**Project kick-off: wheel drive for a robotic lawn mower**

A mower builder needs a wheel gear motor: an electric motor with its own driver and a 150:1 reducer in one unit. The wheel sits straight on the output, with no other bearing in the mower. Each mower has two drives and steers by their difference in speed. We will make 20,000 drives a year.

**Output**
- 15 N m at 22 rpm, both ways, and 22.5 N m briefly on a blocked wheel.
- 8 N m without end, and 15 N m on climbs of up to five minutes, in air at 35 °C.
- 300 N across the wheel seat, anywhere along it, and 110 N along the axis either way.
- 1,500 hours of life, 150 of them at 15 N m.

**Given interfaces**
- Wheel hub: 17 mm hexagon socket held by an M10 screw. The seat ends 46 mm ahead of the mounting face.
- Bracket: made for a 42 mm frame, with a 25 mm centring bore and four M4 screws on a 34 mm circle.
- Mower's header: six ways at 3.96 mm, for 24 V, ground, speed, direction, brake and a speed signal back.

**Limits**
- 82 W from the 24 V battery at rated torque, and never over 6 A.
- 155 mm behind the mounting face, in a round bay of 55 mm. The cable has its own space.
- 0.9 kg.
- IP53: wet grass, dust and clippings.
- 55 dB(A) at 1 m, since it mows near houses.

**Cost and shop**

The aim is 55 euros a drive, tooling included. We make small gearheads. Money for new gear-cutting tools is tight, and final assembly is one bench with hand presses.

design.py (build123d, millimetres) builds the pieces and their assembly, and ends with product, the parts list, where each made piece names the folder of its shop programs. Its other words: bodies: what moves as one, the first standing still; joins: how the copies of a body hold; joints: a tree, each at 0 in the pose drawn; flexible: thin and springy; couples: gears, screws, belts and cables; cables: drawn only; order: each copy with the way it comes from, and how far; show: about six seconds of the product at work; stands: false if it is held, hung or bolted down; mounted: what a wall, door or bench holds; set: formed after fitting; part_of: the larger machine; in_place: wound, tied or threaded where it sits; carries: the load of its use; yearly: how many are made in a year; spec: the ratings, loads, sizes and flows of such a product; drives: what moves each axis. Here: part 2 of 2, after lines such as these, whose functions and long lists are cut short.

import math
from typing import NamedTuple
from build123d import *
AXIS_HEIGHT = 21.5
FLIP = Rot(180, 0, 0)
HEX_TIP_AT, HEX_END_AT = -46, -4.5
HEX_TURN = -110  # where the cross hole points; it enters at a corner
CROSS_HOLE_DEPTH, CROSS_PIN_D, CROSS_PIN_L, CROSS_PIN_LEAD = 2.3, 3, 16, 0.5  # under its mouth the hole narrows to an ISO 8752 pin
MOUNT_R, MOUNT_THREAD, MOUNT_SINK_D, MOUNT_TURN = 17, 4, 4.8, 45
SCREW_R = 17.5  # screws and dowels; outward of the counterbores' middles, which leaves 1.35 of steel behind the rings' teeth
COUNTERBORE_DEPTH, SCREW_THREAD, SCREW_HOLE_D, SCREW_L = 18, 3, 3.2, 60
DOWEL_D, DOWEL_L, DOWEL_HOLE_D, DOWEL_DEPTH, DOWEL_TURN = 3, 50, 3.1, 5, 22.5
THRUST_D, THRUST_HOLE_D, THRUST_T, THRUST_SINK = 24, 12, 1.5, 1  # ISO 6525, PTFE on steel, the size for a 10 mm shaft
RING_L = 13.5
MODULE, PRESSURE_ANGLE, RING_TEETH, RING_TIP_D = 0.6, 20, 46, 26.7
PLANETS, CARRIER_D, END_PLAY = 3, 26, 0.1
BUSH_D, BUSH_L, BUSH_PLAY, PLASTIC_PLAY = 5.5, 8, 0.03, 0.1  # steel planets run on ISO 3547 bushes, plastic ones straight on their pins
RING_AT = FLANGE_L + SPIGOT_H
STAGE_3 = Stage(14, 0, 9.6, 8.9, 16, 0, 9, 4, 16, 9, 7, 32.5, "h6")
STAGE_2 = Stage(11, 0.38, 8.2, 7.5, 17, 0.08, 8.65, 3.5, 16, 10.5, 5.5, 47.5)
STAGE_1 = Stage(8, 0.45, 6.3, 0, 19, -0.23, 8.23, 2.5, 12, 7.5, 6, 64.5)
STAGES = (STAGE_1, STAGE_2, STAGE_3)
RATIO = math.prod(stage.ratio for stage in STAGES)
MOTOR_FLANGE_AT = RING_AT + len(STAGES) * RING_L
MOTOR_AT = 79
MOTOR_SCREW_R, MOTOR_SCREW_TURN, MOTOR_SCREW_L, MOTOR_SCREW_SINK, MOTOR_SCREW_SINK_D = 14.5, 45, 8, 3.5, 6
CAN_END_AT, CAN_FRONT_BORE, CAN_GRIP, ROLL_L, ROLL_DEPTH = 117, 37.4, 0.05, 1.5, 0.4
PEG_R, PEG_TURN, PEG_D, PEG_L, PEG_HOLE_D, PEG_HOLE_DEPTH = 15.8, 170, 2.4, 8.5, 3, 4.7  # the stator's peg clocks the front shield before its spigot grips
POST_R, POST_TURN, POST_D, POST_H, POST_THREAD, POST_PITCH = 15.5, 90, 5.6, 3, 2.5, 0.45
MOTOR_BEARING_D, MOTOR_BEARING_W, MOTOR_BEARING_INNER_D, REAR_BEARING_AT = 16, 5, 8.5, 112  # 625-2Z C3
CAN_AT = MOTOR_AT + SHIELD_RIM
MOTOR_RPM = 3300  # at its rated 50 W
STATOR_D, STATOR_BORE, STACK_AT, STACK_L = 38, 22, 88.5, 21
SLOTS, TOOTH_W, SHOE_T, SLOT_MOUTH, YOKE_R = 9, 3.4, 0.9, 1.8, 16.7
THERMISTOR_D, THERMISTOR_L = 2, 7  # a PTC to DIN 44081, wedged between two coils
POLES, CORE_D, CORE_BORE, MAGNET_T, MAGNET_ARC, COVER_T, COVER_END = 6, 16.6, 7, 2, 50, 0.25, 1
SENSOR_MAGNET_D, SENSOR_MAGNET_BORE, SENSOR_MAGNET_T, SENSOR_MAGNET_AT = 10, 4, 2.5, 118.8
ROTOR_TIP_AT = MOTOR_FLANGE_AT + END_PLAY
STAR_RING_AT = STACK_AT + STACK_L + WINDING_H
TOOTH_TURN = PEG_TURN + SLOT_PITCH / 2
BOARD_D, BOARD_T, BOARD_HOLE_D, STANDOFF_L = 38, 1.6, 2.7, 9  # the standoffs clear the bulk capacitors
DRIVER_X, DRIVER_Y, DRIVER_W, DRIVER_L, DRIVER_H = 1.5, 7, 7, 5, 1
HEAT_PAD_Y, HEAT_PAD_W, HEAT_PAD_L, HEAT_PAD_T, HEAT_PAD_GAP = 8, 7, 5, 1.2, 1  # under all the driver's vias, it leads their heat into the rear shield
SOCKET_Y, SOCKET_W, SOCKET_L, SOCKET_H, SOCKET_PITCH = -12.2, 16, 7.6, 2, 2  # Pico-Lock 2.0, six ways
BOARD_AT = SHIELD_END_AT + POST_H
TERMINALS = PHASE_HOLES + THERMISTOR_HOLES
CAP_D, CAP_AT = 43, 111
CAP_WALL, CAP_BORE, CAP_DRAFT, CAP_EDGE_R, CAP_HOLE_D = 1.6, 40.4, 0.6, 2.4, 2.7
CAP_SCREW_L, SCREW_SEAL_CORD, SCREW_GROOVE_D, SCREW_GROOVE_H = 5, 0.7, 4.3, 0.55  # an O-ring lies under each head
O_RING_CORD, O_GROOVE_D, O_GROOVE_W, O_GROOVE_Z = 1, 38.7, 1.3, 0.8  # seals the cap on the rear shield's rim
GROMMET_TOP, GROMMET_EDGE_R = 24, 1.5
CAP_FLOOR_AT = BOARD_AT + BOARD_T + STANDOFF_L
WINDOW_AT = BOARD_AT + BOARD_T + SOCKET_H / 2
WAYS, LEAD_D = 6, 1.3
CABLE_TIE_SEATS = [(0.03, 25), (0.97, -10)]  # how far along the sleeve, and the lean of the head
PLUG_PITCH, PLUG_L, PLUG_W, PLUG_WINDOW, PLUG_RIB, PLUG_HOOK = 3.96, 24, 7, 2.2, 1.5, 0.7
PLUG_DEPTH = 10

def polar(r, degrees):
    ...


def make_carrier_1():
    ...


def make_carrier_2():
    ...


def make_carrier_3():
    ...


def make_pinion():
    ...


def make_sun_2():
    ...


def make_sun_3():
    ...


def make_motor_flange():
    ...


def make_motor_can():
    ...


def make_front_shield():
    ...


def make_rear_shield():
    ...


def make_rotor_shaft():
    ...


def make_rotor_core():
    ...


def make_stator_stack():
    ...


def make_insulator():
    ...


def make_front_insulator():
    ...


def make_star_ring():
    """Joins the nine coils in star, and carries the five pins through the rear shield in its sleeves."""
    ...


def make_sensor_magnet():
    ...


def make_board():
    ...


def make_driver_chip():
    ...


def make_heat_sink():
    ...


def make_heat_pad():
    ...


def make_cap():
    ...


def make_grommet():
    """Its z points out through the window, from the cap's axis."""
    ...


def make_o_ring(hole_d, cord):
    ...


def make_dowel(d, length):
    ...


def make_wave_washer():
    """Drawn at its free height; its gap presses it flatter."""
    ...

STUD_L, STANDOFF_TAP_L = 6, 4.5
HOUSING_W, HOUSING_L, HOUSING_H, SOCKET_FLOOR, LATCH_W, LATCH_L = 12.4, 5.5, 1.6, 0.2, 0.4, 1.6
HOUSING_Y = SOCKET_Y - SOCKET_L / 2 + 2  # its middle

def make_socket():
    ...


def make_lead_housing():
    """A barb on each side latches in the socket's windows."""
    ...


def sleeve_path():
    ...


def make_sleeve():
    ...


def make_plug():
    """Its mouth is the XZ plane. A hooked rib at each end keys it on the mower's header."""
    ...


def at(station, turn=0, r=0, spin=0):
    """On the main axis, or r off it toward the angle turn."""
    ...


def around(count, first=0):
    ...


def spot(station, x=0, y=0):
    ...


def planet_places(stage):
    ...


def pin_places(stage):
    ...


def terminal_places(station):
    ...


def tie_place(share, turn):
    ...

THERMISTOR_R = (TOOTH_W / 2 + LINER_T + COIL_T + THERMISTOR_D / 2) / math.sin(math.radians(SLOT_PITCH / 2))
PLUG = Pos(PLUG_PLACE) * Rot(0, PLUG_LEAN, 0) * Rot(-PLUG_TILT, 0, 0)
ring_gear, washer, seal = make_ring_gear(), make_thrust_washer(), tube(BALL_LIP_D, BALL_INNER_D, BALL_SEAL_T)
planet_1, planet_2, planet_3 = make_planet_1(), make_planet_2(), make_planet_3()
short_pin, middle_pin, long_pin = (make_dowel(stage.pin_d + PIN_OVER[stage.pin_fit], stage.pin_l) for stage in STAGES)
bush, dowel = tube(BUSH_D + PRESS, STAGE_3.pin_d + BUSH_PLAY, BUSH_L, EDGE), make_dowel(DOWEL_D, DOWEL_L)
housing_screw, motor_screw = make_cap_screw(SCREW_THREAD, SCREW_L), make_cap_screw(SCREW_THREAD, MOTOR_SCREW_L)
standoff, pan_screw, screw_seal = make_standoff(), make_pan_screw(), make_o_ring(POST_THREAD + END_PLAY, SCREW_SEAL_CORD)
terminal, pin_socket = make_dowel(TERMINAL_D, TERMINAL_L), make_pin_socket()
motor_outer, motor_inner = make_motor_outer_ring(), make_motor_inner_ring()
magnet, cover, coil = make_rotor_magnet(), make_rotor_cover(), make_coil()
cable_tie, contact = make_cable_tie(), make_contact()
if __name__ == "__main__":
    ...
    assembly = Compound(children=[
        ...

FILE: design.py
        *[at(RING_AT + k * RING_L) * ring_gear for k in (2, 1, 0)],  # Ring gear
        at(STAGE_3.at - STAGE_3.carrier_t) * make_carrier_3(),  # Carrier 3-1
        at(STAGE_2.at - STAGE_2.carrier_t) * make_carrier_2(),  # Carrier 2-1
        at(STAGE_1.at - STAGE_1.carrier_t) * make_carrier_1(),  # Carrier 1-1
        at(STAGE_2.at - STAGE_2.carrier_t, STAGE_3.sun_turn) * make_sun_3(),  # Sun 3-1
        at(STAGE_1.at - STAGE_1.carrier_t, STAGE_2.sun_turn) * make_sun_2(),  # Sun 2-1
        at(ROTOR_TIP_AT, STAGE_1.sun_turn) * make_pinion(),  # Pinion-1
        *[place * planet_3 for place in planet_places(STAGE_3)],  # Planet 3
        *[place * Pos(0, 0, (STAGE_3.planet_w - BUSH_L) / 2) * bush for place in planet_places(STAGE_3)],  # Planet bush
        *[place * planet_2 for place in planet_places(STAGE_2)],  # Planet 2
        *[place * planet_1 for place in planet_places(STAGE_1)],  # Planet 1
        *[place * long_pin for place in pin_places(STAGE_3)],  # Long planet pin
        *[place * middle_pin for place in pin_places(STAGE_2)],  # Middle planet pin
        *[place * short_pin for place in pin_places(STAGE_1)],  # Short planet pin
        *[at(stage.at + stage.face + END_PLAY) * washer for stage in STAGES],  # Thrust washer
        *[at(RING_AT - DOWEL_DEPTH, turn, SCREW_R) * dowel for turn in around(2, DOWEL_TURN)],  # Dowel
        *[at(COUNTERBORE_DEPTH, turn, SCREW_R) * FLIP * housing_screw for turn in around(4)],  # Housing screw
        at(MOTOR_FLANGE_AT) * make_motor_flange(),  # Motor flange-1
        *[at(MOTOR_FLANGE_AT + MOTOR_SCREW_SINK, turn, MOTOR_SCREW_R) * FLIP * motor_screw for turn in around(4, MOTOR_SCREW_TURN)],  # Motor screw
        at(MOTOR_AT) * make_front_shield(),  # Front shield-1
        at(CAN_AT) * make_motor_can(),  # Motor can-1
        at(CAN_END_AT) * make_rear_shield(),  # Rear shield-1
        at(STACK_AT) * make_stator_stack(),  # Stator stack-1
        at(STACK_AT, 2 * PEG_TURN) * FLIP * make_front_insulator(),  # Stator front insulator-1
        at(STACK_AT + STACK_L) * make_insulator(),  # Stator insulator-1
        *[at(STACK_AT + STACK_L / 2, turn) * coil for turn in around(SLOTS, TOOTH_TURN)],  # Stator coil
        at(STAR_RING_AT) * make_star_ring(),  # Stator star ring-1
        *[place * terminal for place in terminal_places(STAR_RING_AT)],  # Stator pin
        at(STAR_RING_AT - THERMISTOR_L, PEG_TURN, THERMISTOR_R) * make_dowel(THERMISTOR_D, THERMISTOR_L),  # Stator thermistor-1
        at(0) * make_rotor_shaft(),  # Rotor shaft-1
        at(STACK_AT) * make_rotor_core(),  # Rotor core-1
        *[at(STACK_AT, turn) * magnet for turn in around(POLES, -MAGNET_ARC / 2)],  # Rotor magnet
        *[place * cover for place in (at(STACK_AT), at(STACK_AT + STACK_L) * FLIP)],  # Rotor cover
        *[at(station) * motor_outer for station in (MOTOR_AT, REAR_BEARING_AT)],  # Motor bearing outer ring
        *[at(station) * motor_inner for station in (MOTOR_AT, REAR_BEARING_AT)],  # Motor bearing inner ring
        at(REAR_BEARING_AT + MOTOR_BEARING_W) * make_wave_washer(),  # Wave washer-1
        at(SENSOR_MAGNET_AT) * make_sensor_magnet(),  # Sensor magnet-1
        at(BOARD_AT - HEAT_PAD_GAP) * make_heat_pad(),  # Thermal pad-1
        at(BOARD_AT) * make_board(),  # Driver board-1
        *[place * pin_socket for place in terminal_places(BOARD_AT)],  # Pin socket
        at(BOARD_AT + BOARD_T) * make_driver_chip(),  # Driver chip-1
        at(BOARD_AT + BOARD_T + DRIVER_H) * make_heat_sink(),  # Heat sink-1
        at(BOARD_AT + BOARD_T) * make_socket(),  # Board socket-1
        at(BOARD_AT + BOARD_T) * make_lead_housing(),  # Board plug-1
        *[at(BOARD_AT + BOARD_T, turn, POST_R) * standoff for turn in around(3, POST_TURN)],  # Standoff
        at(CAN_END_AT + O_GROOVE_Z + O_GROOVE_W / 2) * make_o_ring(O_GROOVE_D, O_RING_CORD),  # O-ring-1
        at(CAP_AT) * make_cap(),  # Cap-1
        *[at(CAP_FLOOR_AT + CAP_WALL, turn, POST_R) * pan_screw for turn in around(3, POST_TURN)],  # Cap screw
        *[at(CAP_FLOOR_AT + CAP_WALL + SCREW_GROOVE_H / 2, turn, POST_R) * screw_seal for turn in around(3, POST_TURN)],  # Cap screw seal
        at(WINDOW_AT) * Rot(90, 0, 0) * make_grommet(),  # Grommet-1
        Location() * make_sleeve(),  # Cable sleeve-1
        *[tie_place(*seat) * cable_tie for seat in CABLE_TIE_SEATS],  # Cable tie
        PLUG * make_plug(),  # Plug-1
        *[PLUG * Pos(0, PLUG_DEPTH - 1, (k - (WAYS - 1) / 2) * PLUG_PITCH) * contact for k in range(WAYS)],  # Plug contact
    ])


# ---------------------------------------------------------------- product

def copies(name, count, first=1):
    return [f"{name}-{k}" for k in range(first, first + count)]


def made(folder, material, finish):
    return {"folder": folder, "material": material, "finish": finish}


def hinge(name, on, x=0, y=0, station=0):
    return {"name": name, "type": "hinge", "on": on, "moves": name, "at": spot(station, x, y), "axis": [0, 1, 0]}


def lead(k):
    """One of the six leads: out of the cap, over the motor in the sleeve, down the far side, under the can, and up to the plug."""
    n, path = k - (WAYS - 1) / 2, sleeve_path()
    x, top, across = n * SOCKET_PITCH, AXIS_HEIGHT + GROMMET_TOP, 1.45 * n
    way = [((x, WINDOW_AT, AXIS_HEIGHT - HOUSING_Y + HOUSING_L / 2), UP),
           ((x, WINDOW_AT, top), UP),
           ((x + 0.5, WINDOW_AT - 4.5, top + 4.3), (0.25, -1, 0)),
           ((9 + 1.15 * across, 106, top + 3), (0.55, -1, -0.15))]
    for share in range(9):
        point, heading = path @ (share / 8), path % (share / 8)
        way.append((tuple(point + Vector(-heading.Y, heading.X, 0) * across), tuple(heading)))
    way += [((-16 - 0.8 * across, 100 + 0.5 * across, 39.5), (-0.5, 0.6, -1)),
            ((-22, 102 + across, 22), (0, 0, -1)),
            ((-17, 101 + across, 7), (0.8, -0.1, -1)),
            ((-5, 100 + across, 0.72), (1, 0, 0)),
            ((3, 100 + across, 0.72), (1, 0, 0)),
            ((15 + across, 87, 0.72), (0, -1, 0))]
    end = PLUG * Pos(0, PLUG_DEPTH - 1, n * PLUG_PITCH)
    way += [(tuple((end * Pos(0, back, 0)).position), tuple(-Plane(PLUG).y_dir)) for back in (4, 0)]
    return [["frame", list(point), list(heading)] for point, heading in way]


OUTPUT_BEARING, MOTOR_BEARING = "ball bearing 6900-2RS C3 10 x 22 x 6", "ball bearing 625-2Z C3 5 x 16 x 5"
STATOR, ROTOR = "frameless brushless motor stator 38 x 21, 9 slots, star, 24 V 50 W, with pins and a 100 C PTC thermistor", "frameless brushless motor rotor 21 x 21, 6 poles, keyed bore"
SEALING_SCREW = f"sealing screw M{POST_THREAD} x {CAP_SCREW_L}, pan head, with its O-ring"
PLUG_NAME = "crimp plug 3.96 mm, 6 ways, 7 A, keyed"
PLANET_BODIES = {f"planet {n}{'abc'[k]}": (n, k, stage) for n, stage in enumerate(STAGES, 1) for k in range(PLANETS)}
CARRIERS = {1: "carrier 1", 2: "carrier 2", 3: "wheel"}
SUNS = {1: "Pinion-1", 2: "Sun 2-1", 3: "Sun 3-1"}
PIN_NAMES = {1: "Short planet pin", 2: "Middle planet pin", 3: "Long planet pin"}
PINS = {n: copies(name, PLANETS) for n, name in PIN_NAMES.items()}
PIN_SOCKETS = copies("Pin socket", len(TERMINALS))
STATOR_PARTS = ["Stator stack-1", "Stator front insulator-1", "Stator insulator-1", *copies("Stator coil", SLOTS), "Stator star ring-1",
                *copies("Stator pin", len(TERMINALS)), "Stator thermistor-1"]
ROTOR_PARTS = ["Rotor core-1", *copies("Rotor magnet", POLES), *copies("Rotor cover", 2)]
FRONT, REAR, UP = [0, -1, 0], [0, 1, 0], [0, 0, 1]


def put(names, way=None, travel=30):
    return {"put": [names] if isinstance(names, str) else names, **({"from": way, "travel": travel} if way else {})}


product = {
    "name": "Wheel gear motor for a robotic lawn mower, 42 mm, 150:1",
    "yearly": 20000,
    "pieces": {
        "Output flange": made("output_flange", "aluminium 6061-T6", "aluminium"),
        "Hexagon": made("hexagon", "steel C45", "nickel steel"),
        "Output shaft": made("output_shaft", "case-hardening steel 16MnCr5", "steel"),
        "Ring gear": made("ring_gear", "alloy steel 42CrMo4", "blackened steel"),  # 30 HRC as sold: its flanks bear the steel planets' 690 MPa
        **{f"Carrier {n}": made(f"carrier_{n}", "sintered steel", "steel") for n in (1, 2)},
        "Carrier 3": made("carrier_3", "alloy steel 42CrMo4", "steel"),
        "Pinion": made("pinion", "case-hardening steel 16MnCr5", "steel"),
        **{f"Sun {n}": made(f"sun_{n}", "case-hardening steel 16MnCr5", "steel") for n in (2, 3)},
        "Planet 1": made("planet_1", "acetal (POM)", "white plastic"),
        "Planet 2": made("planet_2", "PA6-GF30", "#e8e0c8 plastic"),  # its teeth bear too much for acetal
        "Planet 3": made("planet_3", "case-hardening steel 16MnCr5", "steel"),
        "Thrust washer": made("thrust_washer", "spring steel", "steel"),
        "Motor flange": made("motor_flange", "aluminium 6061-T6", "aluminium"),
        "Front shield": made("front_shield", "aluminium A380", "aluminium"),
        "Rear shield": made("rear_shield", "aluminium A380", "aluminium"),
        "Motor can": {**made("motor_can", "mild steel S235", "zinc steel"), "set": True},
        "Rotor shaft": made("rotor_shaft", "alloy steel 42CrMo4", "steel"),
        "Driver board": made("driver_board", "FR4", "green plastic"),
        "Cap": made("cap", "PA6-GF30", "black plastic"),
        "Grommet": made("grommet", "rubber EPDM", "black rubber"),
        "Label": {"bought": "self-adhesive type label 22 x 12", "material": "PET", "finish": "#dcdcdc plastic", "flexible": True},
        "Cross pin": {"bought": f"spring pin ISO 8752 {CROSS_PIN_D} x {CROSS_PIN_L}", "material": "spring steel", "finish": "blackened steel"},
        "Output bearing outer ring": {"bought": OUTPUT_BEARING, "material": "bearing steel 100Cr6", "finish": "steel", "grams": 7},
        "Output bearing inner ring": {"bought": OUTPUT_BEARING, "material": "bearing steel 100Cr6", "finish": "steel", "grams": 3},
        "Output bearing seal": {"bought": OUTPUT_BEARING, "material": "rubber NBR", "finish": "black rubber", "grams": 0.2},
        "Needle bearing": {"bought": "drawn cup needle bearing HK1010 10 x 14 x 10", "material": "bearing steel 100Cr6", "finish": "steel", "grams": 4.1},
        "Shim": {"bought": "shim washer DIN 988 10 x 16 x 0.3", "material": "spring steel", "finish": "blackened steel"},
        "Head shim": {"bought": "shim washer DIN 988 10 x 16 x 0.5", "material": "spring steel", "finish": "blackened steel"},
        "Thrust bearing": {"bought": f"plain thrust bearing ISO 6525 {THRUST_HOLE_D} x {THRUST_D} x {THRUST_T}, PTFE on steel", "material": "steel DC01", "finish": "dark grey steel"},
        "Planet bush": {"bought": "wrapped plain bearing bush ISO 3547 4 x 5.5 x 8, PTFE on bronze", "material": "phosphor bronze", "finish": "bronze"},
        **{PIN_NAMES[n]: {"bought": f"hardened dowel pin {stage.pin_d} {stage.pin_fit} x {stage.pin_l}", "material": "bearing steel 100Cr6", "finish": "steel"} for n, stage in enumerate(STAGES, 1)},
        "Dowel": {"bought": f"ISO2338 {DOWEL_D}x{DOWEL_L}"},
        "Housing screw": {"bought": f"ISO4762 M3x{SCREW_L}", "finish": "blackened steel"},
        "Motor screw": {"bought": f"ISO4762 M3x{MOTOR_SCREW_L}"},
        "Cap screw": {"bought": SEALING_SCREW, "material": "stainless 304", "finish": "steel", "threads": [
            {"male": True, "d": POST_THREAD, "pitch": POST_PITCH, "from": [0, 0, 0], "to": [0, 0, -CAP_SCREW_L]}]},
        "Cap screw seal": {"bought": SEALING_SCREW, "material": "rubber NBR", "finish": "black rubber"},
        "Standoff": {"bought": f"hexagon standoff M{POST_THREAD} x {STANDOFF_L}, male and female", "material": "brass C360", "finish": "brass", "threads": [
            {"male": True, "d": POST_THREAD, "pitch": POST_PITCH, "from": [0, 0, 0], "to": [0, 0, -STUD_L]},
            {"male": False, "d": POST_THREAD, "pitch": POST_PITCH, "from": [0, 0, STANDOFF_L], "to": [0, 0, STANDOFF_L - STANDOFF_TAP_L]}]},
        "Stator stack": {"bought": STATOR, "material": "electrical steel M400-50A", "finish": "grey steel", "grams": 78},
        "Stator insulator": {"bought": STATOR, "material": "PA6-GF30", "finish": "#e8e0c8 plastic", "grams": 1},
        "Stator front insulator": {"bought": STATOR, "material": "PA6-GF30", "finish": "#e8e0c8 plastic", "grams": 1},
        "Stator coil": {"bought": STATOR, "material": "copper", "finish": "copper", "grams": 3.2},
        "Stator star ring": {"bought": STATOR, "material": "PA6-GF30", "finish": "#e8e0c8 plastic", "grams": 1.5},
        "Stator pin": {"bought": STATOR, "material": "brass C260", "finish": "brass", "grams": 0.1},
        "Stator thermistor": {"bought": STATOR, "material": "ceramic", "finish": "red plastic", "grams": 0.1},
        "Rotor core": {"bought": ROTOR, "material": "electrical steel M400-50A", "finish": "grey steel", "grams": 30},
        "Rotor magnet": {"bought": ROTOR, "material": "neodymium", "finish": "nickel", "grams": 2.6},
        "Rotor cover": {"bought": ROTOR, "material": "PA6-GF30", "finish": "dark grey plastic", "grams": 0.8},
        "Motor bearing outer ring": {"bought": MOTOR_BEARING, "material": "bearing steel 100Cr6", "finish": "steel", "grams": 3.6},
        "Motor bearing inner ring": {"bought": MOTOR_BEARING, "material": "bearing steel 100Cr6", "finish": "steel", "grams": 1.2},
        "Wave washer": {"bought": "wave spring washer 15.7 x 13 x 0.2, 1.5 high, for a 625 bearing", "material": "spring steel", "finish": "blackened steel", "flexible": True},
        "Sensor magnet": {"bought": "ring magnet 10 x 4 x 2.5, D-bore, 6 poles on its face, north over the flat", "material": "neodymium", "finish": "dark grey plastic", "grams": 1},
        "O-ring": {"bought": "O-ring 38 x 1", "material": "rubber NBR", "finish": "black rubber"},
        "Driver chip": {"bought": "three-phase driver chip MCT8316ZT, VQFN-40, 35 V 8 A", "material": "epoxy", "finish": "black plastic", "grams": 0.1},
        "Heat sink": {"bought": "heat sink 9 x 9 x 4 with thermal tape", "material": "aluminium 6063", "finish": "aluminium"},
        "Thermal pad": {"bought": "self-adhesive thermal pad 7 x 5 x 1.2, 6 W/m K", "material": "silicone", "finish": "#7f9fc4 rubber"},
        "Pin socket": {"bought": "bottom-entry board socket for a 1 mm pin, 8 A", "material": "brass C360", "finish": "brass", "grams": 0.1},
        "Board socket": {"bought": "Molex Pico-Lock 2.0 socket, 6 ways, 6.5 A", "material": "PA6-GF30", "finish": "black plastic", "grams": 0.4},
        "Board plug": {"bought": "Molex Pico-Lock 2.0 plug, 6 ways, keyed, with crimp contacts", "material": "PA6-GF30", "finish": "#e8e0c8 plastic", "grams": 0.3},
        "Cable sleeve": {"bought": "soft PVC cable sleeve 10.5 x 0.5", "material": "PVC", "finish": "black plastic", "flexible": True},
        "Cable tie": {"bought": "cable tie 2.5 mm", "material": "PA6", "finish": "#8f8c88 plastic", "flexible": True},
        "Plug": {"bought": PLUG_NAME, "material": "PA6", "finish": "#1f6b42 plastic", "grams": 2},
        "Plug contact": {"bought": PLUG_NAME, "material": "phosphor bronze", "finish": "dark grey steel", "grams": 0.2},
    },
    "bodies": {
        "frame": ["Output flange-1"],
        "wheel": ["Hexagon-1", "Cross pin-1", "Output shaft-1", "Output bearing inner ring-1", "Shim-1", "Head shim-1", "Carrier 3-1", *PINS[3]],
        "carrier 2": ["Carrier 2-1", SUNS[3], *PINS[2]],
        "carrier 1": ["Carrier 1-1", SUNS[2], *PINS[1]],
        "rotor": ["Rotor shaft-1", SUNS[1], *ROTOR_PARTS, *copies("Motor bearing inner ring", 2), "Sensor magnet-1"],
        **{body: [f"Planet {n}-{k + 1}"] + ([f"Planet bush-{k + 1}"] if stage is STAGE_3 else []) for body, (n, k, stage) in PLANET_BODIES.items()},
    },
    "joins": [
        ["Label-1", "Output flange-1", "glue"],
        ["Output bearing outer ring-1", "Output flange-1", "press"],  # with retaining compound, so that the ring doesn't creep in the warm flange
        ["Needle bearing-1", "Output flange-1", "press"],
        ["Output bearing inner ring-1", "Output shaft-1", "press"],
        ["Thrust bearing-1", "Output flange-1", "glue"],
        ["Hexagon-1", "Output shaft-1", "press"],
        ["Cross pin-1", "Hexagon-1", "press"],  # the pin is 3.4 across until its hole closes its slit; drawn closed
        ["Cross pin-1", "Output shaft-1", "press"],
        ["Carrier 3-1", "Output shaft-1", "press"],
        ["Sun 3-1", "Carrier 2-1", "press"],
        ["Sun 2-1", "Carrier 1-1", "press"],
        *[[pin, f"Carrier {n}-1", "press"] for n in PINS for pin in PINS[n]],
        *[[bush_copy, gear, "press"] for bush_copy, gear in zip(copies("Planet bush", PLANETS), copies("Planet 3", PLANETS))],
        *[[dowel_copy, "Output flange-1", "press"] for dowel_copy in copies("Dowel", 2)],
        ["Pinion-1", "Rotor shaft-1", "press"],  # with retaining compound
        ["Rotor core-1", "Rotor shaft-1", "press"],
        ["Sensor magnet-1", "Rotor shaft-1", "glue"],
        *[[ring, "Rotor shaft-1", "press"] for ring in copies("Motor bearing inner ring", 2)],
        ["Motor bearing outer ring-1", "Front shield-1", "glue"],  # it slides in, so no force passes its balls; the rear one floats on the wave washer
        ["Stator stack-1", "Motor can-1", "press"],
        *[["Motor can-1", f"{end} shield-1", how] for end in ("Front", "Rear") for how in ("press", "stake")],
        *[[screw, "Motor flange-1", "glue"] for screw in copies("Housing screw", 4)],  # light thread lock, as on all other screws and the standoffs
        *[[screw, "Front shield-1", "glue"] for screw in copies("Motor screw", 4)],
        *[[standoff_copy, "Rear shield-1", "glue"] for standoff_copy in copies("Standoff", 3)],
        *[[screw, standoff_copy, "glue"] for screw, standoff_copy in zip(copies("Cap screw", 3), copies("Standoff", 3))],
        ["Thermal pad-1", "Rear shield-1", "glue"],
        ["Driver chip-1", "Driver board-1", "solder"],
        ["Heat sink-1", "Driver chip-1", "glue"],
        *[[socket_copy, "Driver board-1", "solder"] for socket_copy in ("Board socket-1", *PIN_SOCKETS)],
        ["Board plug-1", "Board socket-1", "snap"],
        ["Grommet-1", "Cap-1", "snap"],
        *[[tie, "Cable sleeve-1", "tie"] for tie in copies("Cable tie", 2)],  # they pinch the sleeve's ends onto the leads; drawn round
    ],
    "joints": [
        hinge("wheel", "frame"),
        hinge("carrier 2", "frame", station=STAGE_2.at),  # carriers 1 and 2 have no bearing: their meshes centre them
        hinge("carrier 1", "frame", station=STAGE_1.at),
        hinge("rotor", "frame", station=STACK_AT),
        *[hinge(body, CARRIERS[n], *polar(stage.pin_r, around(PLANETS)[k]), stage.at + stage.face / 2) for body, (n, k, stage) in PLANET_BODIES.items()],
    ],
    "couples": [
        *[{"follows": body, "drive": CARRIERS[n], "ratio": -RING_TEETH / stage.planet, "between": [f"Planet {n}-{k + 1}", f"Ring gear-{n}"]} for body, (n, k, stage) in PLANET_BODIES.items()],
        *[{"follows": CARRIERS.get(n - 1, "rotor"), "drive": f"planet {n}a", "ratio": -stage.ratio * stage.planet / RING_TEETH, "between": [SUNS[n], f"Planet {n}-1"]} for n, stage in enumerate(STAGES, 1)],
    ],
    # 0.143 N m at 3.4 A x 149.9 x 0.70 = 15 N m; the driver limits the current to 5.1 A, 22.5 N m; the wheel turns at 22 rpm.
    "drives": [{"joint": "wheel", "by": ["Stator stack-1", "Rotor core-1"], "rated": 15, "peak": 22.5, "speed": round(6 * MOTOR_RPM / RATIO), "brake": False}],
    # Supply: 24 V from the mower's battery, 3.4 A rated and 5.1 A at most, fused and cut by the stop, lift and tilt switches on the mower's main board.
    # On the board two 47 uF polymer capacitors carry the bridge's ripple, and a 1500 W suppressor holds the rail to 36 V at 5.1 A when the supply is cut while braking.
    # The three Hall latches run on 24 V; 3.3 V, 30 mA, from the driver's own regulator pulls up their outputs, the thermistor and the fault pin.
    # Six leads of 0.35 mm2 from the plug to J1: 1 direction, 2 brake by shorted windings, 3 speed (PWM), 4 speed pulses out (open drain), 5 ground, 6 +24 V.
    # After any trip the pulses cease, by which the mower knows of it.
    # The stator's five pins reach through the rear shield into the board's sockets: three phases (J2, 8 A each) and the thermistor (J3), on the driver's DRVOFF input.
    # Phase U is wound on the tooth between latches A and B, V between B and C, and W on the third.
    "cables": [{"d": LEAD_D, "finish": f"{colour} plastic", "through": lead(k)} for k, colour in enumerate(("#c8626e", "white", "light grey", "grey", "black", "red"))],
    "order": [
        put("Output flange-1"),
        put("Needle bearing-1", FRONT),
        put(["Output bearing outer ring-1", "Output bearing inner ring-1", *copies("Output bearing seal", 2)], FRONT),
        put(copies("Dowel", 2), REAR),
        put("Thrust bearing-1", REAR),
        {"group": "output", "steps": [put("Carrier 3-1"), put("Output shaft-1", REAR, 70), put(PINS[3], REAR), put("Head shim-1", FRONT, 60)]},
        put("@output", REAR, 110),  # with the ball bearing's inner ring on the anvil
        put("Shim-1", FRONT),
        put("Hexagon-1", FRONT),  # with the shaft's head on the anvil; the tool clocks the flats to the carrier's pins
        put("Cross pin-1", [polar(1, HEX_TURN)[0], 0, -polar(1, HEX_TURN)[1]]),
        put("Ring gear-3", REAR, 55),
        *[{"group": f"planet {k}", "steps": [put(f"Planet 3-{k}"), put(f"Planet bush-{k}", REAR)]} for k in range(1, PLANETS + 1)],
        *[put(f"@planet {k}", REAR, 45) for k in range(1, PLANETS + 1)],
        put("Thrust washer-3", REAR, 40),
        {"group": "stage 2", "steps": [put("Carrier 2-1"), put(PINS[2], REAR), put("Sun 3-1", FRONT)]},
        put("@stage 2", REAR, 45),
        put("Ring gear-2", REAR, 40),
        put(copies("Planet 2", PLANETS), REAR),
        put("Thrust washer-2", REAR),
        {"group": "stage 1", "steps": [put("Carrier 1-1"), put(PINS[1], REAR), put("Sun 2-1", FRONT)]},
        put("@stage 1", REAR),
        put("Ring gear-1", REAR),
        put(copies("Planet 1", PLANETS), REAR),
        put("Thrust washer-1", REAR),
        {"group": "rotor", "steps": [
            put("Rotor shaft-1"),
            put(ROTOR_PARTS, REAR, 40),
            put(["Motor bearing outer ring-1", "Motor bearing inner ring-1"], FRONT),
            put(["Motor bearing outer ring-2", "Motor bearing inner ring-2"], REAR),
            put("Pinion-1", FRONT)]},
        {"group": "board", "steps": [put("Driver board-1"), put(PIN_SOCKETS, FRONT), put(["Driver chip-1", "Board socket-1"], REAR), put("Heat sink-1", REAR)]},
        {"group": "motor", "steps": [
            put("Motor can-1"),
            put(STATOR_PARTS, REAR, 40),
            put("Front shield-1", FRONT),
            put("@rotor", REAR, 55),
            put("Wave washer-1", REAR),
            put("Rear shield-1", REAR),  # then both rims of the can are rolled in
            put("Sensor magnet-1", REAR),  # onto its flat, against the shoulder
            put("O-ring-1", REAR),
            put("Thermal pad-1", REAR),
            put("@board", REAR),
            put(copies("Standoff", 3), REAR),
            put("Cap-1", REAR),
            put([*copies("Cap screw", 3), *copies("Cap screw seal", 3)], REAR),
            put("Motor flange-1", FRONT),
            put(copies("Motor screw", 4), FRONT)]},
        put("@motor", REAR),
        put(copies("Housing screw", 4), FRONT, 85),
        put("Label-1", [1, 0, 1]),
        # The harness comes finished and tested, with both plugs, its sleeve and its ties: it is plugged in, clipped into the grommet and laid in place.
        put("Board plug-1", UP),
        put("Grommet-1", UP),
        {"group": "sleeve", "steps": [put("Cable sleeve-1"), {"put": copies("Cable tie", 2), "in_place": "tied"}]},
        put("@sleeve", UP),
        put(["Plug-1", *copies("Plug contact", WAYS)], [1, 0, 0]),
    ],
    "show": [{"move": {"wheel": 360}, "seconds": 3, "steady": True}, {"move": {"wheel": 0}, "seconds": 3, "steady": True}],
    "carries": [{"on": ["Hexagon-1"], "newtons": 300}],
    "stands": False,
    "mounted": ["Output flange-1"],
    "part_of": "robotic lawn mower",
    "spec": {
        "grams": 900,
        "volts": 24,
        "watts": 82,
        "ip": 53,
        "mates": [["Hexagon-1", "M10"], ["Output flange-1", f"PCD {2 * MOUNT_R}"]],
        "loads": [{"joint": "wheel", "newton_metres": 22.5}, {"on": "Hexagon-1", "newtons": 110, "way": FRONT, "at": spot(HEX_TIP_AT)}],
    },
}
